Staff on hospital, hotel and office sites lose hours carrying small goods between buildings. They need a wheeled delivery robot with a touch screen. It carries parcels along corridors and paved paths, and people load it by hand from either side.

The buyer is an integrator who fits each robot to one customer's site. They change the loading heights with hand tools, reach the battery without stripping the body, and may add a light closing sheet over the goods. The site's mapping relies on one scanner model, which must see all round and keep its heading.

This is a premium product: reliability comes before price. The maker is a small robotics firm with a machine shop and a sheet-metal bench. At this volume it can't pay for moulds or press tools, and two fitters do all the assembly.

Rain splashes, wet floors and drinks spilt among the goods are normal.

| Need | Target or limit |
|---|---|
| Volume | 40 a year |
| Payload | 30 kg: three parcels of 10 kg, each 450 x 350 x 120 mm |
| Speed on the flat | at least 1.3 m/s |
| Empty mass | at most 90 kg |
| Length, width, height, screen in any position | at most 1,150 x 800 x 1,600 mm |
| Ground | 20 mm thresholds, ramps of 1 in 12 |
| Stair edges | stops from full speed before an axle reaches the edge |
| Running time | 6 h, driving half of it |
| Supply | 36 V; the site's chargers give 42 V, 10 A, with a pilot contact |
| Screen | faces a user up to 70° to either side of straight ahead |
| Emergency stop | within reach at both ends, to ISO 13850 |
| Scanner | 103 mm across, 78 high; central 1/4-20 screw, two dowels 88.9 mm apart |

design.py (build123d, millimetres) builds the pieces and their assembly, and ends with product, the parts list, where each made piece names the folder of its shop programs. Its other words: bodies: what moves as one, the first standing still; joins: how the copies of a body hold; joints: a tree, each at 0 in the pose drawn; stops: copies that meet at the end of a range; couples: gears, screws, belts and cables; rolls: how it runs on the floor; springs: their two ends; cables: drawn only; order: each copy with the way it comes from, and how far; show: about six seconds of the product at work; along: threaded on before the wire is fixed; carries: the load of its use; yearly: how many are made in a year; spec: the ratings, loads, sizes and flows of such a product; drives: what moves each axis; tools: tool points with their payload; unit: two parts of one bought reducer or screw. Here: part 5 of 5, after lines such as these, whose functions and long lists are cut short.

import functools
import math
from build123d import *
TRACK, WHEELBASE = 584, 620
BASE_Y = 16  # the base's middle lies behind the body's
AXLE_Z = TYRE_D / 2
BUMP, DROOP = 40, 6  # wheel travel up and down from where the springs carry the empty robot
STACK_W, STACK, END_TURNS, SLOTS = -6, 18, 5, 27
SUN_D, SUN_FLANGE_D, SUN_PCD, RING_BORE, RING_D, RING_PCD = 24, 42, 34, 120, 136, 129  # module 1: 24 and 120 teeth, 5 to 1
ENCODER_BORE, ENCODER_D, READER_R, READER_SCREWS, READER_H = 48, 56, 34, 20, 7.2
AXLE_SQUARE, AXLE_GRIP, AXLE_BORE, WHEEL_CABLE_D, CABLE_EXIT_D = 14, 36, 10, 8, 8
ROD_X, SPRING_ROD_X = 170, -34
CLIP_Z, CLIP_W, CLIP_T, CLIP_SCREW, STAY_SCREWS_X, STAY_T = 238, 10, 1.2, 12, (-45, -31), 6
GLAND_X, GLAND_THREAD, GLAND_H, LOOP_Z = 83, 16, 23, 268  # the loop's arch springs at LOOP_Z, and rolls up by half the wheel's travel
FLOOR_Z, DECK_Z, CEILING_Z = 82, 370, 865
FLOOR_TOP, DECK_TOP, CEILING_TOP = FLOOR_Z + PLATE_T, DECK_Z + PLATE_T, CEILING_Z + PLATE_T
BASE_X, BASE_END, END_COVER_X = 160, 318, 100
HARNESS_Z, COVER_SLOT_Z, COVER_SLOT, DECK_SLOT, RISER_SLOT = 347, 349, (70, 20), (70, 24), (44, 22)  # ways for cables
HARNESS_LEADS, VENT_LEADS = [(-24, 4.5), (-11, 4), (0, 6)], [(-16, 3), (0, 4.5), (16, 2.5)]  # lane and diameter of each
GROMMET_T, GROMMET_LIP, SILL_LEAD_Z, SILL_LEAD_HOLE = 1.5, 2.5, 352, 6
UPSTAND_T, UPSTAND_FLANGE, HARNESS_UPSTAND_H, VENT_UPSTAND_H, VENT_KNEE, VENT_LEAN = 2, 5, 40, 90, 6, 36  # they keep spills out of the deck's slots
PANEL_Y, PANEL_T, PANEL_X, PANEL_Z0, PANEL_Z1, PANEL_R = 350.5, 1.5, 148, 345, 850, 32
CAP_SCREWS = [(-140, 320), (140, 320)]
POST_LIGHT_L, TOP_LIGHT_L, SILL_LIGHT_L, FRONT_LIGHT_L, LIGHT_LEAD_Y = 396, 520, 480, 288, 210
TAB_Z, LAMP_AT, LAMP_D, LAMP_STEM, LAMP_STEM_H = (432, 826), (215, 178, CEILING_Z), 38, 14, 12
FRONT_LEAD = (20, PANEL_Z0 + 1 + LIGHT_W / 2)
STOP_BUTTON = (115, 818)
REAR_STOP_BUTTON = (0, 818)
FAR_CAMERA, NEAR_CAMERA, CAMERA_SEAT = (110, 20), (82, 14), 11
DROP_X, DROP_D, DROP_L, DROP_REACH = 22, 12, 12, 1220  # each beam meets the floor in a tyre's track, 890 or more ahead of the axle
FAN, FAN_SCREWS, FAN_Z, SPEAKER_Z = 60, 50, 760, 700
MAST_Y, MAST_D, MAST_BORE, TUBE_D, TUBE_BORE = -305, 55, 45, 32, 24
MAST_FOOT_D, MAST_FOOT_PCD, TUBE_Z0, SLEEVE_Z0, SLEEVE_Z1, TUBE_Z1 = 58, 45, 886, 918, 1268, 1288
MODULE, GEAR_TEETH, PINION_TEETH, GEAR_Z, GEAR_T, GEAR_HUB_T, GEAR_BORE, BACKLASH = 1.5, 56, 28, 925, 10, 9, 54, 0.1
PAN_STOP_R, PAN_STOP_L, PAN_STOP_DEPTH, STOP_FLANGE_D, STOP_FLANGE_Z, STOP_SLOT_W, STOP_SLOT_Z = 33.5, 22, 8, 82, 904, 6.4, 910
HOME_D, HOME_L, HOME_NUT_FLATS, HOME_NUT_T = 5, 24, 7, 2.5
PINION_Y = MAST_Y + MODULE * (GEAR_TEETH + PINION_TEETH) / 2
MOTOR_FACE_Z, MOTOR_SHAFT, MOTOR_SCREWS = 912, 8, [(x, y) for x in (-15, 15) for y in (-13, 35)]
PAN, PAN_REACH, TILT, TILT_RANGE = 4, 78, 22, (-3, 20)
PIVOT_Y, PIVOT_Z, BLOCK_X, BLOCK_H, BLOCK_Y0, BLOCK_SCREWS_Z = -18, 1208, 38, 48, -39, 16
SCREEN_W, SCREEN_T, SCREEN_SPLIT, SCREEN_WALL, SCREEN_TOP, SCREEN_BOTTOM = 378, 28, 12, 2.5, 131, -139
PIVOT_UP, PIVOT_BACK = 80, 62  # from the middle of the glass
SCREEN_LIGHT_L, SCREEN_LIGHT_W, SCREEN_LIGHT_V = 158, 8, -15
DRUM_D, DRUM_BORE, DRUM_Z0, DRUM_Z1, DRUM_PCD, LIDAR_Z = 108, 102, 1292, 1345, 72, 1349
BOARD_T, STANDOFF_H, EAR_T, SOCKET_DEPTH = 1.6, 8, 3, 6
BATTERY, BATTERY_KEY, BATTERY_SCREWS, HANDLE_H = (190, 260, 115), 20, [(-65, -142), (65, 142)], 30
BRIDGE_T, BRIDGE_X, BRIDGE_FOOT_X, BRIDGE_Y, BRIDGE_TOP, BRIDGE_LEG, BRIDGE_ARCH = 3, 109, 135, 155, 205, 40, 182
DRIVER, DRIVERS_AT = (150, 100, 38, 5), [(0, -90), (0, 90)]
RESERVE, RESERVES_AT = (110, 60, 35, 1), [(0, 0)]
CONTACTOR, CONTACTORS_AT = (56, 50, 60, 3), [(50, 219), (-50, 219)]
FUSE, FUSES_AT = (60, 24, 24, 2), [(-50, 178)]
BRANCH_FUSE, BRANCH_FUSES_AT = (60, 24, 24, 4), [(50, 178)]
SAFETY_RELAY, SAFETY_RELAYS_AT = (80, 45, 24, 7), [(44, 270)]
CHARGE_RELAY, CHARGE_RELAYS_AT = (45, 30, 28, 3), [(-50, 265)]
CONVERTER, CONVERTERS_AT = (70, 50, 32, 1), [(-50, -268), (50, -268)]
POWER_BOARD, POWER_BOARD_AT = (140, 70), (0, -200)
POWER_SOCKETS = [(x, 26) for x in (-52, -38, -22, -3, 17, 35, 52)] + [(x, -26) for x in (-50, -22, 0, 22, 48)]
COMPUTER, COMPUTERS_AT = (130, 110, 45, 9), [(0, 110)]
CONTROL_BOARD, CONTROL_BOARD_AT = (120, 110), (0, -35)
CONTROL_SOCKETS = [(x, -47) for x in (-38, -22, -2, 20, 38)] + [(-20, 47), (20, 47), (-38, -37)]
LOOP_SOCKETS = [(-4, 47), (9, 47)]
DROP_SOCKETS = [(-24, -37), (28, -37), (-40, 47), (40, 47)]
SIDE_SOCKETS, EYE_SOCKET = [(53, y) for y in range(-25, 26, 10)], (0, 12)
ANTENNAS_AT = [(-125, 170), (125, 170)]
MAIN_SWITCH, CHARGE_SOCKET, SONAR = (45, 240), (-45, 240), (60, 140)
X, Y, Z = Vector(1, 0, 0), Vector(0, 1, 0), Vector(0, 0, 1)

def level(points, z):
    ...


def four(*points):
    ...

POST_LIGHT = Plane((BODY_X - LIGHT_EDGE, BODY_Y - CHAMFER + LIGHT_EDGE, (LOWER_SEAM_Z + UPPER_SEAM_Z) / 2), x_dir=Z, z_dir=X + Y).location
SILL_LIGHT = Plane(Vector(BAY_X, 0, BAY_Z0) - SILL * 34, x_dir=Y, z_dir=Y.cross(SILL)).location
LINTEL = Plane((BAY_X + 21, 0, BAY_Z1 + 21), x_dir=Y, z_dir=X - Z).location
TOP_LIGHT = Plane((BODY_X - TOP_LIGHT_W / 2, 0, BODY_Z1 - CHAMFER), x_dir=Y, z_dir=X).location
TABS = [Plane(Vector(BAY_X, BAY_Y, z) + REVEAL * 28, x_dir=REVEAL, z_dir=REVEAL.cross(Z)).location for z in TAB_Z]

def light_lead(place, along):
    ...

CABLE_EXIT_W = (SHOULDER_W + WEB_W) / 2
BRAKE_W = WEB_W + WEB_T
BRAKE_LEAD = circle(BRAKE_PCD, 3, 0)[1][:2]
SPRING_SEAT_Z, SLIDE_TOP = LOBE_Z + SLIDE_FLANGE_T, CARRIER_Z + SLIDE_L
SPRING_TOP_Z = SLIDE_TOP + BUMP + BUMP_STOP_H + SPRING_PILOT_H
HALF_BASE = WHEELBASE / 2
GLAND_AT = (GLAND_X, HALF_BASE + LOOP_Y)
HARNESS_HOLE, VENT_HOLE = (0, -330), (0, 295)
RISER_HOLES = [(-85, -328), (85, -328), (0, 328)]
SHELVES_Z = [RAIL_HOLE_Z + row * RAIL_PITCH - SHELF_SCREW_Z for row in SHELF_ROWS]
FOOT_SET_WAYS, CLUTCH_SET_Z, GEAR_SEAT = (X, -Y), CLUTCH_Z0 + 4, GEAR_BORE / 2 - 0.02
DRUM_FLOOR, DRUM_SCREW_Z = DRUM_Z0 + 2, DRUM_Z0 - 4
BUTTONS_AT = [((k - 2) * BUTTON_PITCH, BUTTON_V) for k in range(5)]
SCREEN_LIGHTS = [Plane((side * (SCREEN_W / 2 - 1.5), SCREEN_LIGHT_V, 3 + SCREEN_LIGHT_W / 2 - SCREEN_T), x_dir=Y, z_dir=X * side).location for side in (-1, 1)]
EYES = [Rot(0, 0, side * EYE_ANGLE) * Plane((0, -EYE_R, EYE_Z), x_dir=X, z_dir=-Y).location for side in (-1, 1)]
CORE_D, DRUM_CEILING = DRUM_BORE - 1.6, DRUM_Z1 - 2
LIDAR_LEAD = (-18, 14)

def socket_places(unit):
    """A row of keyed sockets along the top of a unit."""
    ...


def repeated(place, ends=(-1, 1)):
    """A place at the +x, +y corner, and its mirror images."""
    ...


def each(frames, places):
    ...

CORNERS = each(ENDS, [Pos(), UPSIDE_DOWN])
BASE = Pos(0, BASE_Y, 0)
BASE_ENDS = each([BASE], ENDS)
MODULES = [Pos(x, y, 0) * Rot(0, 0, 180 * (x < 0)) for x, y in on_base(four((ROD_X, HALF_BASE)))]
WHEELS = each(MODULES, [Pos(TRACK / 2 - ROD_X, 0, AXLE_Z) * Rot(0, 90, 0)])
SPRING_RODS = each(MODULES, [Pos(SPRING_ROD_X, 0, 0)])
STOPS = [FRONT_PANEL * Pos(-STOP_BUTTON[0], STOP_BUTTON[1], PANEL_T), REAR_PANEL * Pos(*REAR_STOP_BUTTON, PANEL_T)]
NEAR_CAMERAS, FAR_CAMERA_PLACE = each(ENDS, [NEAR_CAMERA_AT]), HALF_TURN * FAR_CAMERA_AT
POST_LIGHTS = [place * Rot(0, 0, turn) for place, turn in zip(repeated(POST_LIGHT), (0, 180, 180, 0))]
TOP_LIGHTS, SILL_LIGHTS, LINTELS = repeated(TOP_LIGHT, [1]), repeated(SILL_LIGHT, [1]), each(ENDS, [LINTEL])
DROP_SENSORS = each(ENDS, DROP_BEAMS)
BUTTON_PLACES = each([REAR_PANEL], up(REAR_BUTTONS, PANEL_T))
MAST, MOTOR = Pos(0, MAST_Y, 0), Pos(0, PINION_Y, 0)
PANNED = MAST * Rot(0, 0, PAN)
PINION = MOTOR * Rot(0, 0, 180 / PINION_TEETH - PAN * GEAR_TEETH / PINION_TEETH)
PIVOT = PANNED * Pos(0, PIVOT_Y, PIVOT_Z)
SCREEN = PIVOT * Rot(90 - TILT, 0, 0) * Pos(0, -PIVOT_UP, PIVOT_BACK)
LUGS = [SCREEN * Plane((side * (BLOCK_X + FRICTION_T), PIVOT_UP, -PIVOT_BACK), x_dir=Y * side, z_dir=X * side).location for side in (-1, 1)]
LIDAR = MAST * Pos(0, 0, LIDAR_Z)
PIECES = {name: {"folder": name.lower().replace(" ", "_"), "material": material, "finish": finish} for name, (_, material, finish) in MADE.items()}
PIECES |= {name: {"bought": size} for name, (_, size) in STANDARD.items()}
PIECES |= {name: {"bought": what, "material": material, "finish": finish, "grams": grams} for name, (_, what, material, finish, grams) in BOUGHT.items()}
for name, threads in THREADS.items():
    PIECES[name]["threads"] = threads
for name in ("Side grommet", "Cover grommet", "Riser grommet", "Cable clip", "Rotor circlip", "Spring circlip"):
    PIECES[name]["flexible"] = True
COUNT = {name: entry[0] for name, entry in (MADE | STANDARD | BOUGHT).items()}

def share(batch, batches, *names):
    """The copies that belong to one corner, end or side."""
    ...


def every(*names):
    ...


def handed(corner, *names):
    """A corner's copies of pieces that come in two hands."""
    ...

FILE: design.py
def pick(name, *numbers):
    return [f"{name}-{number}" for number in numbers]


def joined(kind, name, host):
    """Each copy to its own copy of the host, or to those that the host names."""
    hosts = every(host) if isinstance(host, str) else host
    return [[copy, hosts[k * len(hosts) // COUNT[name]], kind] for k, copy in enumerate(every(name))]


# ---------------------------------------------------------------- order of assembly

def put(copies, way=Z, travel=60):
    return {"put": copies, "from": [round(v, 4) for v in way], "travel": travel}


def steered(copies, *moves):
    return {"put": copies, "path": [[round(v, 3) for v in move] for move in moves]}


def group(name, first, steps, way, travel):
    """Built on the bench, then put in as one."""
    return [{"group": name, "steps": [{"put": first}] + steps}, put([f"@{name}"], way, travel)]


def way_of(place, local=Z):
    return (Plane(place).from_local_coords(local) - place.position).normalized()


CORNER_NAMES = ["front right", "front left", "rear right", "rear left"]
END_WAYS = [-Y, Y]


def module_steps(corner):
    """Column, guide and carrier are joined on the bench, and lowered over the two rods."""
    name, at, face = CORNER_NAMES[corner], functools.partial(share, corner, 4), END_WAYS[corner // 2]
    strut = [put(at("Guide rail", "Guide carriage"), face), put(at("Guide rail screw"), -face, 40), put(handed(corner, "Carrier"), face), put(at("Carriage screw"), face),
             put(at("Slide sleeve", "Guide bush"), Z, 80), put(handed(corner, "Cable stay"), Z, 30), put(at("Stay screw"), Z, 50),
             put(at("Cable clip"), face, 20), put(at("Clip screw"), face, 20)]
    return [put(at("Rebound stop"), Z, 250), *group(f"{name} strut", at("Guide column"), strut, Z, 240), put(at("Column dowel"), -Z, 25), put(at("Column screw"), -Z, 25),
            put(at("Module bracket"), Z, 250), put(at("Bracket screw"), -Z, 50), put(at("Upper rod screw"), Z, 25)]


def housing_steps(corner):
    at = functools.partial(share, corner, 4)
    gland = [steered(at("Cable gland"), Z * 10, way_of(MODULES[corner], X) * 40), put(at("Gland nut"), -Z, 15)]
    return group(f"{CORNER_NAMES[corner]} housing", handed(corner, "Wheel housing"), gland, Z, 290)


def spring_steps(corner):
    """The collar squeezes the spring, and the circlip holds it, so the deck goes on without load."""
    name, at = CORNER_NAMES[corner], functools.partial(share, corner, 4)
    return [put(at("Spring"), Z, 195), *group(f"{name} collar", at("Spring collar"), [put(at("Bump stop"), -Z, 15)], Z, 30), put(at("Spring circlip"), Z, 10)]

def wheel_steps(corner):
    name, at, out = CORNER_NAMES[corner], functools.partial(share, corner, 4), way_of(WHEELS[corner])
    aside = END_WAYS[corner // 2] * 180
    stator = [put(at("Stator", "Windings"), out), put(at("Brake body", "Brake hub"), out), put(at("Brake screw", "Encoder reader"), -out),
              put(at("Reader screw"), -out)]
    rotor = [put(at("Rotor"), -out),
             *[put(rings, way, 30) for *rings, way in zip(at("Rotor bearing inner ring"), at("Rotor bearing outer ring"), (-out, out))]]
    core = [put(at("Axle key"), way_of(WHEELS[corner], -Y), 20), put(at("Cable bush"), way_of(WHEELS[corner], Y), 20), put(at("Cable seal"), -out, 20),
            *group(f"{name} stator", at("Stator hub"), stator, out, 80), *group(f"{name} rotor", at("Rotor bell"), rotor, out, 80),
            put(at("Rotor circlip"), out, 35), put(at("Sun gear"), out, 35), put(at("Sun screw"), out, 35)]
    cover = [put(at("Cover bearing inner ring", "Cover bearing outer ring"), -out, 45), put(at("Planet spider"), -out, 45), put(at("Ring gear"), -out, 35),
             put(at("Ring screw"), out, 25), put(at("O-ring"), -out, 20)]
    steps = [put(at("Shaft seal"), -out, 30), put(at("Wheel bearing inner ring", "Wheel bearing outer ring"), out), put(at("Encoder ring"), out),
             *group(f"{name} core", at("Axle"), core, out, 130), put(at("Tyre"), out, 110),
             *group(f"{name} cover", at("Hub cover"), cover, out, 60), put(at("Hub cover screw"), out, 30),
             put(at("Hub cap"), out, 40), put(at("Hub cap screw"), out, 40), put(at("Axle spacer"), -out, 80)]
    return [*group(f"{name} wheel", at("Hub shell"), steps, out, 80), steered(at("Axle cap"), Z * 15, aside),
            *[steered([screw], Z * 42, aside) for screw in at("Axle clamp screw")]]


def cover_steps(end):
    way, side = END_WAYS[end], X * (2 * end - 1)
    lower, upper = share(end, 2, "Lower clinch nut"), share(end, 2, "Upper clinch nut")
    fittings = [put(["Main switch-1", "Charge socket-1"] + every("Sonar"), Y),
                put(every("Panel nut", "Sonar nut"), -Y), put(["Socket cap-1"], Y, 15)] if end else [put(["Cover grommet-1"], -Y, 15)]
    return [*group(f"side cover {end + 1}", share(end, 2, "Side cover"),
                   [put(lower[:2], Z, 10), put(upper[:2], -Z, 10), put(share(end, 2, "Side grip", "Side grommet"), -side, 40)], Z, 300),
            *group(f"end cover {end + 1}", [("Front cover-1", "Rear cover-1")[end]], [put(lower[2:], Z, 10), put(upper[2:], -Z, 10), *fittings], way, 80)]


def liner_steps(end):
    way = END_WAYS[end]
    return [group(f"liner {end + 1}", share(end, 2, "Liner"), [put(share(end, 2, "Rail"), -way, 50), put(share(end, 2, "Rail screw"), way, 20)], X, 0)[0],
            steered([f"@liner {end + 1}"], way * -45, X * 460), put(share(end, 2, "Liner screw"), -way, 20)]


def side_steps(end):
    """The covers of the corners at one end; a piece and its mirror image lie on opposite sides."""
    way, side, at = END_WAYS[end], X * (2 * end - 1), functools.partial(share, end, 2)
    frames = [put(at(name), side * hand, 80)
              for name, hand in (("Upper frame", 1), ("Lower frame", 1), ("Mirrored upper frame", -1), ("Mirrored lower frame", -1))]
    return frames, [put(at("Lower corner", "Mirrored lower corner"), way, 400), put(at("Corner cover"), way, 80),
                    put(at("Shoulder", "Mirrored shoulder"), Z, 130)]


def surround_steps(end):
    way, at, screws = END_WAYS[end], functools.partial(share, end, 2), share(end, 2, "Corner screw")
    camera = -way_of(NEAR_CAMERAS[end])
    head = [put(at("Near camera"), camera, 25), put(share(end, 3, "Camera screw"), camera, 15),
            *[put([copy], way_of(place), 25) for copy, place in zip(at("Drop sensor"), DROP_SENSORS[2 * end:])]]
    return [put([("Front chin-1", "Rear chin-1")[end]], way, 100), put(at("Chin screw"), Z, 25), put(at("Jamb"), way, 80),
            put(screws[:2], way_of(CORNERS[2 * end], -X), 80), put(screws[2:], way_of(CORNERS[2 * end + 1], -X), 80),
            *group(f"head {end + 1}", at("Surround head"), head, way, 100), put(at("Head screw"), -Z, 25)]


def glued_on(name, places):
    return [put([copy], way_of(place), 15) for copy, place in zip(every(name), places)]


SCREEN_WAY, PIVOT_WAY = way_of(SCREEN), way_of(PANNED, X)
SWITCHGEAR = every("Contactor", "Main fuse", "Branch fuses", "Safety relay", "Charge relay", "Reserve pack", "Brake and light converter", "Computer converter")
BASE_STEPS = [
    {"put": ["Floor plate-1"]}, put(every("Module foot")), put(every("Foot dowel"), -Z, 25), put(every("Guide rod", "Spring rod")),
    put(every("Floor screw", "Lower rod screw"), -Z, 25), *[step for corner in range(4) for step in module_steps(corner)],
    *[put(share(end, 2, name), way_of(BASE_ENDS[end], Vector(hand * 27, 28, 0)), 150)
      for end in range(2) for name, hand in (("Horn cover", 1), ("Mirrored horn cover", -1))],
    put(every("Lower horn screw"), -Z, 25), *[step for corner in range(4) for step in spring_steps(corner)],
    put(every("Motor driver") + SWITCHGEAR + share(0, 2, "Standoff")), put(every("Driver screw", "Unit screw", "Power board")), put(share(0, 2, "Board screw")),
    *[step for corner in range(4) for step in housing_steps(corner)], put(every("Housing screw"), -Z, 25),
    *group("battery bridge", ["Battery bridge-1"], [put(["Battery cradle-1"]), put(every("Bridge clinch nut", "Cradle screw"), -Z, 130)], Z, 150),
    put(every("Bridge screw")),
    *cover_steps(0), *cover_steps(1), put(every("Lower cover screw"), -Z, 20),
    *group("deck", ["Deck-1"], [put(every("Body post", "Harness upstand", "Vent upstand")), put(["Vent filter-1"], Z, 20),
                                put(every("Lower post screw"), -Z, 25)], Z, 60),
    put(every("Deck screw", "Upper cover screw", "Upper horn screw"), Z, 25),
    *[step for corner in range(4) for step in wheel_steps(corner)],
]
MAST_STEPS = [
    put(share(0, 2, "Mast bearing inner ring", "Mast bearing outer ring"), -Z), put(["Mast sleeve-1"], Z, 400),
    put(share(1, 2, "Mast bearing inner ring", "Mast bearing outer ring")), put(["Pan gear-1"], -Z, 80), put(["Gear set screw-1"], PIVOT_WAY, 20),
    put(["Pan stop pin-1"], -Z, 40),
]
PAN_DRIVE_STEPS = [
    put(["Pan motor-1", "Pan motor shaft-1"], -Z, 90), put(every("Motor screw"), Z, 15),
    put(["Clutch hub-1"], Z, 30), put(["Pinion set screw-1"], way_of(PINION, X), 20), put(["Pinion-1"], Z, 30), put(["Clutch nut-1"], Z, 20),
]
ROOF_PLATE_STEPS = [
    put(["Ceiling-1"], -Z, 15), *group("mast foot", ["Mast foot-1"], [put(["Home sensor-1"], -Z, 45), put(["Sensor nut-1"], -Z, 45)], Z, 60),
    put(["Computer-1"] + every("Antenna", "Riser grommet") + share(1, 2, "Standoff")), put(every("Mast screw"), -Z, 25),
    put(every("Computer screw", "Control board")), put(share(1, 2, "Board screw")),
    *group("mast", ["Mast tube-1"], MAST_STEPS, Z, 60), *[put([copy], way, 30) for copy, way in zip(every("Tube set screw"), FOOT_SET_WAYS)],
    *group("pan drive", ["Motor bridge-1"], PAN_DRIVE_STEPS, Y, 30), put(every("Motor bridge screw"), Z, 15),
]
FRONT_CAP_STEPS = [put(copies, -way_of(FAR_CAMERA_PLACE), 25) for copies in (["Far camera-1"], share(2, 3, "Camera screw"))]
FRONT_CAP_STEPS += group("collar", ["Mast collar-1"], [put(["Collar seal-1"], Z, 15)], Z, 20)
STOP_STEPS = [put(share(1, 2, "Panel stud"), -Y, 15), put(["Stop button body-1", "Stop button head-1"], -Y, 40), put(["Stop button nut-1"], Y, 40)]
GRILLE_STEPS = [put(share(0, 2, "Panel stud"), -Y, 15), put(["Speaker-1"], Y, 20), put(["Front light-1"], -Y, 15), put(["Front diffuser-1"], -Y, 15)]
REAR_PANEL_STEPS = [put(["Fan-1"], -Y, 20), put(every("Fan screw", "Reset button", "Release button"), Y, 40), put(["Stop button body-2", "Stop button head-2"], Y, 40),
                    put(every("Button nut") + ["Stop button nut-2"], -Y, 40)]
BODY_STEPS = [
    put(every("Slot nut"), Z, 430), *group("roof plate", ["Roof plate-1"], ROOF_PLATE_STEPS, Z, 60), put(every("Upper post screw"), Z, 25),
    *side_steps(0)[0], *side_steps(1)[0], *side_steps(0)[1], *side_steps(1)[1],
    put(every("Shoulder screw"), -Z, 25), put(every("Sill screw"), Z, 25),
    *surround_steps(0), *surround_steps(1), *group("front cap", ["Front cap-1"], FRONT_CAP_STEPS, Z, 430), put(["Rear cap-1"], Z, 100),
    *[steered([screw], Z * -60, X * (-0.4 * x), Y * (0.4 * y)) for screw, (x, y) in zip(every("Cap screw"), four(CAP_SCREWS[1]))],
    put(every("Insert"), Z, 15), put(["Roof gasket-1"], Z, 20), put(["Roof-1"], Z, 20), put(every("Roof screw"), Z, 15),
    *group("grille", ["Grille-1"], GRILLE_STEPS, -Y, 80), *group("top panel", ["Top panel-1"], STOP_STEPS, -Y, 100), put(every("Stud nut"), Y, 20),
    *group("rear panel", ["Rear panel-1"], REAR_PANEL_STEPS, Y, 80), put(every("Panel screw"), Y, 20),
    *liner_steps(0), *liner_steps(1),
    *glued_on("Post light", POST_LIGHTS), *glued_on("Top light", TOP_LIGHTS), *glued_on("Sill light", SILL_LIGHTS),
    *glued_on("Post diffuser", POST_LIGHTS), *glued_on("Top diffuser", TOP_LIGHTS), *glued_on("Sill diffuser", SILL_LIGHTS),
    put(every("Bay lamp"), -Z, 25), *glued_on("Bay sensor", LINTELS), *glued_on("Edge tab", repeated(TABS[0], [1]) * 2),
    steered(["Battery-1"], Z * 190, X * 460), put(every("Battery screw"), Z, 190),
    group("hatch", ["Hatch-1"], [put(["Mat-1", "Hatch pull-1"], Z, 25), put(["Hatch gasket-1"], -Z, 25)], Z, 0)[0], steered(["@hatch"], Z * 50, X * 460),
    put(every("Hatch screw"), Z, 15),
    put(every("Shelf"), X, 470), put(pick("Shelf screw", 1, 2, 5, 6), Y, 15), put(pick("Shelf screw", 3, 4, 7, 8), -Y, 15),
]
SCREEN_STEPS = [
    put(["Sleeve bush-1"], way_of(PANNED, -Y), 15),
    *group("tilt block", ["Tilt block-1"], [put(["Stop pin-1"], -PIVOT_WAY, 15), put(["Stop pin-2"], PIVOT_WAY, 15)], way_of(PANNED, -Y), 50),
    put(every("Block screw"), way_of(PANNED, -Y), 25),
    *[put([f"{name}-{k + 1}"], way_of(lug), 30)
      for name in ("Friction washer", "Tilt lug", "Pivot washer", "Disc spring", "Pivot screw", "Pivot cap") for k, lug in enumerate(LUGS)],
    put(every("Lock screw"), way_of(PANNED, Y), 25),
    *group("screen back", ["Screen back-1"], glued_on("Screen light", each([SCREEN], SCREEN_LIGHTS)), SCREEN_WAY, 40), put(every("Lug screw"), SCREEN_WAY, 30),
    *group("bezel", ["Screen bezel-1"], [put(every("Button"), SCREEN_WAY, 20), put(["Display-1"], -SCREEN_WAY, 30)], SCREEN_WAY, 40),
    put(every("Screen screw"), -SCREEN_WAY, 25),
]
LIDAR_STEPS = [put(every("Lidar dowel"), Z, 15), put(every("Lidar base", "Lidar window", "Lidar lid", "Lidar rotor"), Z, 20), put(["Lidar screw-1"], -Z, 20)]
DRUM_STEPS = [
    *[steered([f"Eye lens-{k + 1}"], way_of(eye) * -7.2, Z * 60) for k, eye in enumerate(EYES)], put(every("Eye board")),
    put(["Drum window-1"]), put(["Drum base-1"], -Z, 20), *group("lidar", ["Drum top-1"], LIDAR_STEPS, Z, 20), put(every("Drum screw"), -Z, 80),
]
ORDER = [*BASE_STEPS, *BODY_STEPS, *SCREEN_STEPS, *group("drum", ["Drum core-1"], DRUM_STEPS, Z, 40), put(["Drum set screw-1"], Y, 20)]

# ---------------------------------------------------------------- cables

RED, DARK, GREY = "red rubber", "black rubber", "grey rubber"
BEND = 3.6  # bend radius, in diameters


def run(body, d, corners, place=Pos()):
    """Stations along straight runs and the bends between them."""
    points = [(place * Pos(corner)).position for corner in corners]
    ways = [(b - a).normalized() for a, b in zip(points, points[1:])]
    stations = [(points[0], ways[0])]
    for point, before, after in zip(points[1:], ways, ways[1:]):
        half = math.radians(before.get_angle(after)) / 2
        if half > 0.01:
            reach, middle = BEND * d * math.tan(half), point + (after - before).normalized() * (BEND * d * (1 / math.cos(half) - 1))
            stations += [(point - before * reach, before)] + [(middle, (before + after).normalized())] * (half > 0.4) + [(point + after * reach, after)]
    return [[body, [round(v, 2) for v in point], [round(v, 4) for v in way]] for point, way in stations + [(points[-1], ways[-1])]]


def cable(d, finish, *corners, place=Pos(), body="chassis", then=()):
    return {"d": d, "finish": finish, "through": run(body, d, corners, place) + list(then)}


def over(start, z, *plan):
    """Up from a socket to a height, and along it."""
    return [start, (*start[:2], z), *level(plan, z)]


def into(end, z):
    return [(*end[:2], z), end]


def jumper(d, finish, start, end, z, *plan, place=BASE):
    return cable(d, finish, *over(start, z, *plan), *into(end, z), place=place)


def sockets(unit, places, z):
    return [[(x + u, y + v, z + unit[2] - SOCKET_DEPTH) for u, v in socket_places(unit)] for x, y in places]


def pins(points, at, z):
    return [(at[0] + x, at[1] + y, z + STANDOFF_H + BOARD_T) for x, y in points]


def beside(point, x=0, y=0):
    return point[0] + x, point[1] + y, point[2]


def flipped(corners, side, end=1):
    return [(side * x, end * y, z) for x, y, z in corners]


FIRST, SECOND = sockets(CONTACTOR, CONTACTORS_AT, FLOOR_TOP)
FRONT_DRIVER, REAR_DRIVER = sockets(DRIVER, DRIVERS_AT, FLOOR_TOP)
(FUSED,), (BRANCH,) = sockets(FUSE, FUSES_AT, FLOOR_TOP), sockets(BRANCH_FUSE, BRANCH_FUSES_AT, FLOOR_TOP)
(RELAY,), (CHARGING,) = sockets(SAFETY_RELAY, SAFETY_RELAYS_AT, FLOOR_TOP), sockets(CHARGE_RELAY, CHARGE_RELAYS_AT, FLOOR_TOP)
(TO_24_V,), (TO_12_V,), (TO_RESERVE,) = sockets(CONVERTER, CONVERTERS_AT, FLOOR_TOP) + sockets(RESERVE, RESERVES_AT, FLOOR_TOP)
(PORTS,) = sockets(COMPUTER, COMPUTERS_AT, CEILING_TOP)
POWER = dict(zip(("release", "sonars", "reserve", "front driver", "rear driver", "relay", "battery", "24 V", "signal", "trunk", "lights", "12 V"),
                 pins(POWER_SOCKETS, POWER_BOARD_AT, FLOOR_TOP)))
CONTROL, SIDE, DROP, LOOP = [pins(points, CONTROL_BOARD_AT, CEILING_TOP) for points in (CONTROL_SOCKETS, SIDE_SOCKETS, DROP_SOCKETS, LOOP_SOCKETS)]
PLUG_Y, PLUG_Z, SWITCH_Y = BATTERY[1] / 2 - 8, BRIDGE_TOP + BATTERY[2] - 28, BASE_END - 40
SWITCH_X, SWITCH_Z = MAIN_SWITCH
SONAR_Y, VENT_Y = BASE_END - 18, VENT_HOLE[1] - BASE_Y
(STOP_LANE, SIGNAL_LANE, TRUNK_LANE), (RELEASE_LANE, LOOP_LANE, RESET_LANE) = [[lane for lane, _ in leads] for leads in (HARNESS_LEADS, VENT_LEADS)]
RISER_Y, LOFT_Z, LEAD_Z, FOOT_SLOT_Z = HARNESS_HOLE[1], 933, 899, CEILING_TOP + 5


def from_battery(x, y, z=None):
    return [(x, PLUG_Y, PLUG_Z), (x, y, PLUG_Z)] + [(x, y, z)] * bool(z)


def down_the_vent(lane):
    """Through the vent's upstand into the base."""
    knee = DECK_TOP + VENT_KNEE
    return [(lane, VENT_Y + VENT_LEAN, DECK_TOP + VENT_UPSTAND_H + 20), (lane, VENT_Y + VENT_LEAN, knee + VENT_LEAN), (lane, VENT_Y, knee)]


def from_button(place, lane):
    """Down behind the rear panel."""
    x, y, z = place.position.X, VENT_Y + VENT_LEAN, place.position.Z
    return [(x, y, z - 7), (x, y, 620), *down_the_vent(lane)]


def trunk(d, start, x, top_x, z, end):
    """From the power board through the front cover, deck and roof plate to the control board."""
    return cable(d, DARK, *over(beside(start, y=BASE_Y), HARNESS_Z, (x, -260), (x, RISER_Y)), (x, RISER_Y, 420), (top_x, RISER_Y, 600), (top_x, RISER_Y, z),
                 (top_x, -150, z), *into(end, z))


def wheel_cables(corner):
    """Between the clip on the carrier and the gland in the wheel housing the hybrid cable stands in an arch, which rolls as the wheel rises.
    In the hub it parts into three phases, the signals and the brake's lead."""
    side, end, carrier = 2 * (corner % 2) - 1, 2 * (corner // 2) - 1, f"{CORNER_NAMES[corner]} carrier"
    y, loop_y, socket, lane_z = HALF_BASE, GLAND_AT[1], REAR_DRIVER[-1], 158
    along_carrier = [(TRACK / 2 - 10, y, AXLE_Z), (ROD_X + 30, y, AXLE_Z), (ROD_X + 16, y - 2, AXLE_Z + 26),
                     (ROD_X, loop_y, CLIP_Z - 18), (ROD_X, loop_y, CLIP_Z + CLIP_W / 2)]
    crown = flipped([((ROD_X + GLAND_X) / 2, loop_y, LOOP_Z + (ROD_X - GLAND_X) / 2)], side, end)[0]
    arch = [["chassis", list(beside(crown, y=BASE_Y)), [-side, 0, 0]]]
    from_gland = [(*GLAND_AT, LOOP_Z), (*GLAND_AT, lane_z), (GLAND_X, 165, lane_z), (socket[0], socket[1] + 45, lane_z), *into(socket, lane_z)]
    to_driver = arch + run("chassis", WHEEL_CABLE_D, flipped(from_gland, side, end), BASE)
    inside, high, low, coils = dict(place=WHEELS[corner], body=carrier), CABLE_EXIT_W + 0.5, CABLE_EXIT_W - 1.7, STACK_W - END_TURNS - 1.1
    return [cable(WHEEL_CABLE_D, DARK, *flipped(along_carrier, side, end), place=BASE, body=carrier, then=to_driver),
            *[cable(2.2, RED, (x, -2.5, -10), (x, -2.5, high), (x, 37, high), (x, 37, coils), (x, 55, coils), **inside) for x in (-2.3, 0, 2.3)],
            cable(2, GREY, (1.2, -0.2, -10), (1.2, -0.2, low), (1.2, 16, low), (12, 23, low), (READER_R - 5, 23, low), (READER_R, READER_SCREWS / 2 + 4, low + 1),
                  **inside),
            cable(1.5, DARK, (-1.2, -0.2, -10), (-1.2, -0.2, low), (-1.2, 15, low), (*BRAKE_LEAD, low), (*BRAKE_LEAD, BRAKE_W), **inside)]


def drop_lead(k):
    """From a drop sensor, along the back of the brow, to the control board."""
    sensor, socket = DROP_SENSORS[k], DROP[(1, 0, 2, 3)[k]]
    side, end = math.copysign(1, sensor.position.X), math.copysign(1, sensor.position.Y)
    start = (sensor * Pos(0, 0, 2.5 - DROP_L)).position - Vector(0, end * 5.2, 3)
    lane, z = (128, 924) if end < 0 else (102, 916)
    way = flipped([(abs(start.X), 368, 903), (95, 362, 900), (lane, 300, z), (lane, abs(socket[1]) + 16, z)], side, end)
    return cable(2, GREY, tuple(start), *way, *into(socket, z))


def side_leads(side):
    """Lights and sensor of one opening, and the leads on that side of the screen."""
    post, top, sill = light_lead(POST_LIGHT, 0), light_lead(TOP_LIGHT, LIGHT_LEAD_Y), light_lead(SILL_LIGHT, -LIGHT_LEAD_Y)
    lamp, sensor = over((*LAMP_AT[:2], CEILING_Z + LAMP_STEM_H), LEAD_Z), (LINTEL * Pos(0, 0, -9)).position
    up_the_post = [tuple(post), (216, post.Y, post.Z), (206, 352, post.Z + 60), (206, 352, 888), (170, 280, LEAD_Z)]
    from_sensor = [tuple(sensor), (sensor.X - LEAD_Z + sensor.Z, 0, LEAD_Z)]
    from_top = [tuple(top), (205, top.Y, top.Z), (180, top.Y, LEAD_Z)]
    starts = [(flipped(up_the_post, 1, -1), 120), (flipped(lamp, 1, -1), 150), (from_sensor, 165), (lamp, 150), (from_top, 135), (up_the_post, 115)]
    leads = [cable(2.5, GREY, *flipped([*start, (lane, start[-1][1], LEAD_Z), (lane, end[1], LEAD_Z), *into(end, LEAD_Z)], side))
             for (start, lane), end in zip(starts, SIDE)]
    sill_way = flipped(level([(125, -150), (125, BASE_Y), (174, BASE_Y), (174, sill.Y)], SILL_LEAD_Z) + [(204, sill.Y, sill.Z), tuple(sill)], side)
    light_w = 3 + SCREEN_LIGHT_W / 2 - SCREEN_T
    return leads + [
        cable(2, GREY, *over(beside(POWER["lights"], 2.2 * side, BASE_Y + 1.2), SILL_LEAD_Z), *sill_way),
        jumper(2.5, DARK, PORTS[8 * (side > 0)], (side * ANTENNAS_AT[1][0], ANTENNAS_AT[1][1], CEILING_Z + 22), 925, place=Pos()),
        cable(1.5, GREY, *flipped([(46, -60, -16), (46, -101, -22.5), (170, -101, -22.5), (170, SCREEN_LIGHT_V, light_w),
                                   (SCREEN_W / 2 - 1.5, SCREEN_LIGHT_V, light_w)], side), place=SCREEN, body="screen")]


def up_the_mast(lane, y, x):
    """Down from the loft, through the slot in the mast's foot and into the tube."""
    return [(lane, MAST_Y + y, FOOT_SLOT_Z), (x, MAST_Y + y, FOOT_SLOT_Z), (x, MAST_Y + y, 960)]


def eye_cable(side):
    eye = MAST * EYES[side > 0] * Pos(*EYE_SOCKET, -BOARD_T)
    socket, behind, y = eye.position, (eye * Pos(0, 0, -26)).position, 2 + 4 * side
    return cable(2.5, GREY, *over(CONTROL[side > 0], 923, (76 * side, -200), (76 * side, MAST_Y + y)), *up_the_mast(76 * side, y, 7 * side),
                 (7 * side, MAST_Y + 6.5, 1020), (7 * side, MAST_Y + 6.5, socket.Z), tuple(behind), tuple(socket))


def camera_lead(place, x):
    return [tuple((place * Pos(x, 0, -CAMERA_SEAT - 13 - back)).position) for back in (22, 0)]


# Supply rails
#   36 V, 60 A: battery, main fuse, main switch, two contactors in series, both motor drivers (9 A rated and 18 A peak a motor); 6 mm2.
#   36 V, 15 A: main switch, branch fuse, power board (a fuse for each converter).
#   42 V, 10 A: charge socket, charge relay, 15 A branch fuse, battery. The relay closes only on the charger's pilot contact, so the socket is dead without it.
#   24 V, 6 A: safety relay, contactor coils, the drivers' logic, reserve pack's charger, fan, lights, sensors. 12 V, 10 A: computer, lidar, display, eyes.
#   24 V through the safety relay: brakes (released at 24 V, held at 12) and pan motor. 24 V, 2 A, from the reserve pack: brake release.
#   Each trunk rail and each branch of thin leads has its own fuse on the power or the control board; no plug fits a socket of another voltage.
# Drivers and inputs
#   Each wheel's motor, Hall sensors, thermistor, encoder and brake: one 8 mm hybrid cable (3 x 1.5, 2 x 0.25, 10 x 0.08 mm2) through the axle to its driver.
#   Stop loop, two channels: both stop buttons, the charge relay and the control board's watchdog relay have their contacts in series at the safety relay,
#     which drops both contactors, the drivers' enable inputs, the brakes and the pan motor. A pulled plug or a dead supply opens the loop too.
#   Watchdog: its relay stays in only while the computer's frames and the controller's heartbeat each come within 100 ms. The controller beats only while
#     both drivers answer and no drop sensor in the direction of travel has lost the floor. The drivers also brake by themselves after 100 ms without a command.
#     Their logic is fed ahead of the safety relay, so they answer with the contactors open, and the loop can close for the reset.
#   Speed limit: the drivers cap each wheel at 486 degrees a second, which is 1.4 m/s.
#   Reset button: to the safety relay, in series with the contactors' mirror contacts. The control board reads the relay's output.
#   Release button: while it is held, the reserve pack lifts all four brakes through the drivers' release inputs, with the robot stopped, flat or switched off.
#   Pan motor with its encoder and home sensor, drop sensors, bay sensors, eyes, lights and fan: control board. Drivers and sonars: RS-485 through the power board.
#   Lidar, display with its buttons and side lights, cameras, loudspeaker and antennas: computer.
# The two poles of a small load are drawn as one lead
CABLES = [
    cable(5.5, RED, *from_battery(-22, FUSED[0][1]), *into(FUSED[0], 220), place=BASE),
    cable(5.5, RED, *over(FUSED[1], 215), (SWITCH_X - 5, 240, SWITCH_Z + 6), (SWITCH_X - 5, SWITCH_Y, SWITCH_Z + 6), place=BASE),
    cable(5.5, RED, (SWITCH_X + 5, SWITCH_Y, SWITCH_Z + 6), (SWITCH_X + 5, 250, SWITCH_Z + 6), *into(FIRST[2], 205), place=BASE),
    jumper(5.5, RED, FIRST[0], SECOND[2], 168),
    jumper(5.5, RED, beside(SECOND[0], y=3), FRONT_DRIVER[1], 190, (-82, 185), (-82, 60)),
    jumper(5.5, RED, beside(SECOND[0], y=-3), REAR_DRIVER[1], 178),
    cable(5.5, DARK, *from_battery(0, 174, 186), *into(FRONT_DRIVER[2], 186), place=BASE),
    cable(5.5, DARK, *from_battery(-10, 166, 168), *into(REAR_DRIVER[2], 168), place=BASE),
    cable(4, GREY, *from_battery(12, BRANCH[0][1]), *into(BRANCH[0], 230), place=BASE),
    jumper(4, GREY, BRANCH[1], CHARGING[2], 196),
    cable(5, GREY, *over(CHARGING[0], 195), (CHARGE_SOCKET[0], CHARGING[0][1], CHARGE_SOCKET[1]), (CHARGE_SOCKET[0], BASE_END - 24, CHARGE_SOCKET[1]), place=BASE),
    cable(4, RED, (SWITCH_X, SWITCH_Y, SWITCH_Z - 6), (SWITCH_X, 225, SWITCH_Z - 6), *into(BRANCH[2], SWITCH_Z - 6), place=BASE),
    jumper(2.8, RED, BRANCH[3], beside(POWER["battery"], 2.5), 190, (80, 140), (80, -120)),
    cable(2.8, DARK, *from_battery(22, 162, 194), *into(beside(POWER["battery"], -2.5), 194), place=BASE),
    jumper(5, DARK, POWER["24 V"], TO_24_V, 140), jumper(5, DARK, POWER["12 V"], TO_12_V, 140), jumper(4, GREY, RELAY[4], POWER["relay"], 178, (64, 170)),
    jumper(3.5, GREY, RELAY[3], FIRST[1], 165), jumper(3.5, GREY, RELAY[1], SECOND[1], 182), jumper(3, GREY, RELAY[2], CHARGING[1], 135, (20, 253), (-34, 251)),
    jumper(4.5, GREY, POWER["front driver"], FRONT_DRIVER[3], 150), jumper(4.5, GREY, POWER["rear driver"], REAR_DRIVER[3], 170),
    jumper(3, GREY, POWER["reserve"], TO_RESERVE, 145),
    cable(4.5, "yellow rubber", *over(beside(RELAY[5], y=BASE_Y), 172, (92, 258), (92, -184)), (-36, -184, 200), (-36, -184, HARNESS_Z), (STOP_LANE, -260, HARNESS_Z),
          (STOP_LANE, RISER_Y - 2, HARNESS_Z), (STOP_LANE, RISER_Y - 2, 420), (-STOP_BUTTON[0], RISER_Y - 2, 600), (-STOP_BUTTON[0], RISER_Y - 2, STOP_BUTTON[1] - 8)),
    cable(4.5, "yellow rubber", *over(LOOP[0], 908, (-8, 36), (-84, 36), (-84, 250), (-14, RISER_HOLES[2][1])), (-14, RISER_HOLES[2][1], 700),
          *[beside(corner, y=BASE_Y) for corner in down_the_vent(LOOP_LANE) + [(LOOP_LANE, VENT_Y, 200), *into(RELAY[0], 150)]]),
    cable(4.5, "yellow rubber", *over(LOOP[1], 916, (13, 42), (84, 42), (84, 240), (0, RISER_HOLES[2][1] + 4)), (0, RISER_HOLES[2][1] + 4, REAR_STOP_BUTTON[1] + 8)),
    cable(2.5, GREY, *from_button(BUTTON_PLACES[0], RESET_LANE), *level([(RESET_LANE, VENT_Y), (62, VENT_Y)], 145), *into(RELAY[6], 145), place=BASE),
    cable(3, GREY, *from_button(BUTTON_PLACES[1], RELEASE_LANE), (RELEASE_LANE, VENT_Y, 206), (-84, 232, 206), (-91, 190, 190), (-98, 150, 182),
          (-98, -135, 182), *into(POWER["release"], 182), place=BASE),
    cable(3, GREY, *over(POWER["sonars"], 172, (-92, -118), (-92, 215), (-SONAR[0] - 4, 250)), (-SONAR[0] - 4, SONAR_Y - 22, SONAR[1]),
          (-SONAR[0] - 4, SONAR_Y, SONAR[1]), place=BASE),
    cable(3, GREY, *level([(4 - SONAR[0], SONAR_Y), (4 - SONAR[0], SONAR_Y - 12), (SONAR[0], SONAR_Y - 12), (SONAR[0], SONAR_Y)], SONAR[1]), place=BASE),
    trunk(6, POWER["trunk"], TRUNK_LANE, 96, 908, CONTROL[4]), trunk(4, POWER["signal"], SIGNAL_LANE, 85, 916, CONTROL[3]),
    cable(2, GREY, *over(beside(POWER["lights"], 0, BASE_Y - 1.2), FRONT_LEAD[1], (FRONT_LEAD[0], -270), (FRONT_LEAD[0], -PANEL_Y - PANEL_T))),
    *[drop_lead(k) for k in range(4)],
    cable(2, GREY, *over((0, MAST_Y + PAN_STOP_R, STOP_SLOT_Z - HOME_L), 876, (-56, MAST_Y + PAN_STOP_R), (-56, -135)), (-56, -105, 902), *into(CONTROL[7], 902)),
    *[lead for corner in range(4) for lead in wheel_cables(corner)], *side_leads(-1), *side_leads(1), eye_cable(-1), eye_cable(1),
    cable(4, DARK, (0, PINION_Y + 106, MOTOR_FACE_Z - 16.5), (0, -110, MOTOR_FACE_Z - 16.5), *into(CONTROL[2], MOTOR_FACE_Z - 16.5)),
    jumper(5, DARK, CONTROL[5], PORTS[3], LOFT_Z, place=Pos()),
    cable(2.5, GREY, *over(CONTROL[6], 908, (92, 30), (92, 250), (15, RISER_HOLES[2][1])), (15, RISER_HOLES[2][1], 830), (15, PANEL_Y - 8, 810),
          (15, PANEL_Y - 8, FAN_Z + FAN / 2)),
    cable(2.5, GREY, *over(PORTS[1], LOFT_Z, (-95, -150), (-95, RISER_Y)), (-95, RISER_Y, SPEAKER_Z), (-18, RISER_Y, SPEAKER_Z)),
    cable(4, DARK, *over(PORTS[4], LOFT_Z, (-30, 290)), *camera_lead(NEAR_CAMERAS[1], -30)),
    cable(4, DARK, *over(PORTS[5], LOFT_Z, (54, -150), (54, -305)), *camera_lead(NEAR_CAMERAS[0], -34)),
    cable(4, DARK, *over(PORTS[7], LOFT_Z, (110, -150), (110, -305)), *camera_lead(FAR_CAMERA_PLACE, -48)),
    cable(5.5, GREY, *over(PORTS[2], LOFT_Z, (-62, -150), (-62, MAST_Y + 4)), *up_the_mast(-62, 4, 0), (0, MAST_Y + 8.5, 1020),
          (0, MAST_Y + 8.5, DRUM_FLOOR + 4),
          (LIDAR_LEAD[0], MAST_Y + LIDAR_LEAD[1], DRUM_CEILING - 8), (LIDAR_LEAD[0], MAST_Y + LIDAR_LEAD[1], LIDAR_Z + 6)),
    cable(4.5, DARK, *over(PORTS[6], LOFT_Z, (65, -150), (65, MAST_Y - 2)), *up_the_mast(65, -2, 0), (0, MAST_Y, 1020),
          then=run("mast", 4.5, [(0, 0, PIVOT_Z - 40), (0, 0, PIVOT_Z), (0, -31, PIVOT_Z)], PANNED) + run("screen", 4.5,
              [(0, PIVOT_UP - 12, -27), (0, PIVOT_UP - 22, -13.5), (0, 4, -13.5)], SCREEN)),
    *[cable(1.5, GREY, (u / 2, -60, -17), (u / 2, -94, -17), (u, v, -17), (u, v, -11), place=SCREEN, body="screen") for u, v in BUTTONS_AT],
]

# ---------------------------------------------------------------- product

ON_CARRIER = ("Guide carriage", "Carriage screw", "Stay screw", "Cable clip", "Clip screw",
              "Slide sleeve", "Guide bush", "Axle cap", "Axle clamp screw", "Axle", "Axle key", "Cable bush", "Cable seal",
              "Axle spacer", "Stator hub", "Stator", "Windings", "Brake body", "Brake screw", "Encoder reader", "Reader screw", "Planet spider", "Rotor circlip",
              "Wheel bearing inner ring", "Cover bearing inner ring", "Rotor bearing inner ring")
ON_ROTOR = ("Rotor bell", "Rotor", "Rotor bearing outer ring", "Brake hub", "Sun gear", "Sun screw")
ON_WHEEL = ("Hub shell", "Tyre", "Hub cover", "O-ring", "Hub cover screw", "Hub cap", "Hub cap screw", "Ring gear", "Ring screw", "Encoder ring", "Shaft seal",
            "Wheel bearing outer ring", "Cover bearing outer ring")
BODIES = {"chassis": ["Floor plate-1"]}
for corner, name in enumerate(CORNER_NAMES):
    BODIES |= {f"{name} {body}": share(corner, 4, *names) for body, names in (("carrier", ON_CARRIER), ("rotor", ON_ROTOR), ("wheel", ON_WHEEL))}
    BODIES[f"{name} carrier"][:0] = handed(corner, "Carrier", "Cable stay")
BODIES |= {
    "mast": every("Mast sleeve", "Sleeve bush", "Mast bearing outer ring", "Pan gear", "Gear set screw", "Pan stop pin", "Tilt block", "Block screw", "Stop pin",
                  "Friction washer", "Pivot washer", "Disc spring", "Pivot screw", "Lock screw"),
    # the clutch slips only when the screen is forced, so the pinion and the motor's shaft are one body
    "pinion": every("Pinion", "Clutch hub", "Clutch nut", "Pinion set screw", "Pan motor shaft"),
    "screen": every("Screen back", "Tilt lug", "Pivot cap", "Lug screw", "Screen bezel", "Screen screw", "Display", "Button", "Screen light"),
    "lidar rotor": ["Lidar rotor-1"],
    "stop head": ["Stop button head-1"],
    "rear stop head": ["Stop button head-2"],
}
CARRIERS = [copy for corner in range(4) for copy in handed(corner, "Carrier")]
QUARTERS = ["Upper frame-1", "Mirrored upper frame-1", "Mirrored upper frame-2", "Upper frame-2"]


def joint(name, kind, on, moves, place, axis, **more):
    return {"name": name, "type": kind, "on": on, "moves": moves, "at": list(place.position), "axis": list(axis), **more}


product = {
    "name": "Delivery robot",
    "yearly": 40,
    "pieces": PIECES,
    "bodies": BODIES,

    "joins": [  # screws that stay in a metal thread are also set with threadlocker
        *joined("press", "Lower clinch nut", ["Side cover-1", "Front cover-1", "Side cover-2", "Rear cover-1"]),
        *joined("press", "Upper clinch nut", ["Side cover-1", "Front cover-1", "Side cover-2", "Rear cover-1"]),
        *joined("glue", "Side grip", "Side cover"), *joined("press", "Bridge clinch nut", "Battery bridge"), *joined("press", "Socket cap", "Charge socket"),
        *joined("press", "Foot dowel", "Module foot"), *joined("press", "Slide sleeve", CARRIERS), *joined("snap", "Spring circlip", "Spring rod"),
        *joined("press", "Column dowel", "Guide column"), *joined("glue", "Guide bush", CARRIERS), *joined("glue", "Bump stop", "Spring collar"),
        *joined("glue", "Rebound stop", "Module foot"),
        *joined("glue", "Wheel housing", "Floor plate"), *joined("glue", "Mirrored wheel housing", "Floor plate"),
        *joined("glue", "Vent upstand", "Deck"), *joined("glue", "Harness upstand", "Deck"), *joined("press", "Vent filter", "Vent upstand"),
        *joined("press", "Cable bush", "Axle"), *joined("press", "Cable seal", "Axle"), *joined("glue", "Axle spacer", "Axle"),
        *joined("glue", "Stator", "Stator hub"), *joined("glue", "Rotor", "Rotor bell"), *joined("glue", "Encoder ring", "Hub shell"),
        *joined("press", "Shaft seal", "Hub shell"), *joined("press", "Tyre", "Hub shell"), *joined("snap", "Rotor circlip", "Axle"),
        # the hub's bearings are also set with retaining compound, which holds them when the hub is warm
        *joined("press", "Wheel bearing outer ring", "Hub shell"), *joined("press", "Cover bearing outer ring", "Hub cover"),
        *joined("press", "Rotor bearing outer ring", "Rotor bell"),
        *joined("glue", "Mat", "Hatch"), *joined("glue", "Hatch pull", "Hatch"), *joined("glue", "Hatch gasket", "Hatch"),
        *joined("glue", "Ceiling", "Roof plate"), *joined("glue", "Antenna", "Ceiling"),
        *joined("glue", "Drop sensor", "Surround head"),
        # the inserts are melted in
        *joined("press", "Insert", ["Shoulder-1", "Mirrored shoulder-1", "Mirrored shoulder-2", "Shoulder-2"] * 2 + ["Front cap-1"] * 2 + ["Rear cap-1"] * 2),
        *joined("press", "Panel stud", ["Grille-1", "Top panel-1"]),
        *joined("glue", "Speaker", "Grille"),
        *[join for piece in ("light", "diffuser") for join in (
            *joined("glue", f"Post {piece}", pick("Corner cover", 1, 2, 4, 3)), *joined("glue", f"Front {piece}", "Grille"),
            *joined("glue", f"Top {piece}", "Shoulder"), *joined("glue", f"Top {piece}", pick("Mirrored shoulder", 2, 1)),
            *joined("glue", f"Sill {piece}", "Lower frame"), *joined("glue", f"Sill {piece}", pick("Mirrored lower frame", 2, 1)))],
        *joined("glue", "Bay lamp", QUARTERS), *joined("glue", "Bay sensor", "Upper frame"),
        *joined("glue", "Edge tab", ["Mirrored lower frame-2", "Lower frame-2", *QUARTERS[2:]]),
        *joined("glue", "Mast collar", "Front cap"), *joined("press", "Mast bearing outer ring", "Mast sleeve"), *joined("press", "Stop pin", "Tilt block"),
        *joined("press", "Pivot cap", "Tilt lug"), *joined("press", "Pan stop pin", "Pan gear"), *joined("press", "Sleeve bush", "Mast sleeve"),
        *joined("glue", "Button", "Screen bezel"), *joined("glue", "Screen light", "Screen back"),
        *joined("glue", "Drum window", "Drum base"), *joined("glue", "Eye lens", "Drum core"), *joined("glue", "Eye board", "Drum core"),
        *joined("press", "Lidar dowel", "Drum top"),
    ],
    "joints": [
        # a wheel drops below its place only over a hollow, or when the body leans off it
        *[joint(f"{name} suspension", "slide", "chassis", f"{name} carrier", module * Pos(0, 0, AXLE_Z), Z, range=[-DROOP, BUMP])
          for name, module in zip(CORNER_NAMES, MODULES)],
        *[joint(f"{name} {body}", "hinge", f"{name} carrier", f"{name} {body}", wheel, X) for body in ("wheel", "rotor") for name, wheel in zip(CORNER_NAMES, WHEELS)],
        joint("pan", "hinge", "chassis", "mast", MAST * Pos(0, 0, SLEEVE_Z0), Z, range=[-PAN_REACH - PAN, PAN_REACH - PAN]),
        joint("pinion", "hinge", "chassis", "pinion", MOTOR * Pos(0, 0, GEAR_Z), Z),
        joint("tilt", "hinge", "mast", "screen", PIVOT, PIVOT_WAY, range=list(TILT_RANGE), holds_by=["Friction washer-1", "Tilt lug-1"]),
        joint("lidar scan", "hinge", "chassis", "lidar rotor", LIDAR, Z),
        # the head latches when pressed, and its own spring returns it after a twist
        joint("stop button", "slide", "chassis", "stop head", STOPS[0], Y, range=[0, 4]),
        joint("rear stop button", "slide", "chassis", "rear stop head", STOPS[1], -Y, range=[0, 4]),
    ],
    "drives": [
        *[{"joint": f"{name} wheel", "by": share(corner, 4, "Stator", "Rotor"), "rated": 24, "peak": 50, "speed": 520, "brake": True}
          for corner, name in enumerate(CORNER_NAMES)],
        # the pan's brake is its self-locking worm, and its peak the torque at which the clutch slips
        {"joint": "pan", "by": ["Pan motor-1", "Pan motor shaft-1"], "rated": 3.2, "peak": 5, "speed": 72, "brake": True},
        {"joint": "lidar scan", "by": ["Lidar base-1", "Lidar rotor-1"], "rated": 0.01, "peak": 0.02, "speed": 3600},
    ],
    "couples": [
        *[{"follows": f"{name} rotor", "drive": f"{name} wheel", "ratio": -RING_BORE / SUN_D, "between": share(corner, 4, "Sun gear", "Ring gear"), "unit": True}
          for corner, name in enumerate(CORNER_NAMES)],
        {"follows": "pinion", "drive": "pan", "ratio": -GEAR_TEETH / PINION_TEETH, "between": ["Pinion-1", "Pan gear-1"]},
    ],
    "stops": [
        *[{"joint": f"{name} suspension", "at": at, "between": share(corner, 4, "Slide sleeve", stop)} for corner, name in enumerate(CORNER_NAMES)
          for at, stop in ((-DROOP, "Rebound stop"), (BUMP, "Bump stop"))],
        *[{"joint": "pan", "at": side * PAN_REACH - PAN, "between": ["Pan stop pin-1", "Mast foot-1"]} for side in (-1, 1)],
        *[{"joint": "tilt", "at": at, "between": ["Tilt lug-1", "Stop pin-1"]} for at in TILT_RANGE],
        {"joint": "stop button", "at": 4, "between": ["Stop button head-1", "Stop button body-1"]},
        {"joint": "rear stop button", "at": 4, "between": ["Stop button head-2", "Stop button body-2"]},
    ],
    "springs": [{"copy": f"Spring-{corner + 1}", "from": [f"{name} carrier", list((rod * Pos(0, 0, SPRING_SEAT_Z)).position)],
                 "to": ["chassis", list((rod * Pos(0, 0, SPRING_TOP_Z)).position)]}
                for corner, (name, rod) in enumerate(zip(CORNER_NAMES, SPRING_RODS))],
    # it also turns, by running the wheels of one side faster than those of the other
    "rolls": {"along": [0, -1, 0], "wheels": [[f"{name} wheel", f"Tyre-{corner + 1}"] for corner, name in enumerate(CORNER_NAMES)]},
    # the payload is 10 kg on the mat and on each shelf
    "tools": [{"on": "Shelf-1", "at": [0, 0, SHELVES_Z[0]], "payload_kg": 30}],
    "carries": [{"on": [copy], "newtons": 100} for copy in every("Mat", "Shelf")],
    "cables": CABLES,
    "order": ORDER,
    "show": [
        {"light": True, "seconds": 0.2},
        {"move": {"roll": 150, "front right suspension": 25, "lidar scan": 270}, "seconds": 0.45, "steady": True},
        {"move": {"roll": 300, "front right suspension": 0, "lidar scan": 540}, "seconds": 0.45, "steady": True},
        {"move": {"roll": 450, "rear right suspension": 25, "lidar scan": 810}, "seconds": 0.45, "steady": True},
        {"move": {"roll": 600, "rear right suspension": 0, "lidar scan": 1080}, "seconds": 0.45, "steady": True},
        {"move": {"pan": 45, "lidar scan": 1440}, "seconds": 0.7},
        {"move": {"tilt": 15, "lidar scan": 1800}, "seconds": 0.6},
        {"move": {"pan": -45, "tilt": 0, "lidar scan": 2520}, "seconds": 1.3},
        {"move": {"roll": 450, "rear left suspension": 25, "pan": -30, "lidar scan": 2790}, "seconds": 0.45, "steady": True},
        {"move": {"roll": 300, "rear left suspension": 0, "pan": -15, "lidar scan": 3060}, "seconds": 0.45, "steady": True},
        {"move": {"roll": 150, "front left suspension": 25, "pan": 0, "lidar scan": 3330}, "seconds": 0.45, "steady": True},
        {"move": {"roll": 0, "front left suspension": 0, "lidar scan": 3600}, "seconds": 0.45, "steady": True},
    ],
    "spec": {"grams": 70000, "volts": 36, "run_hours": 6},
}
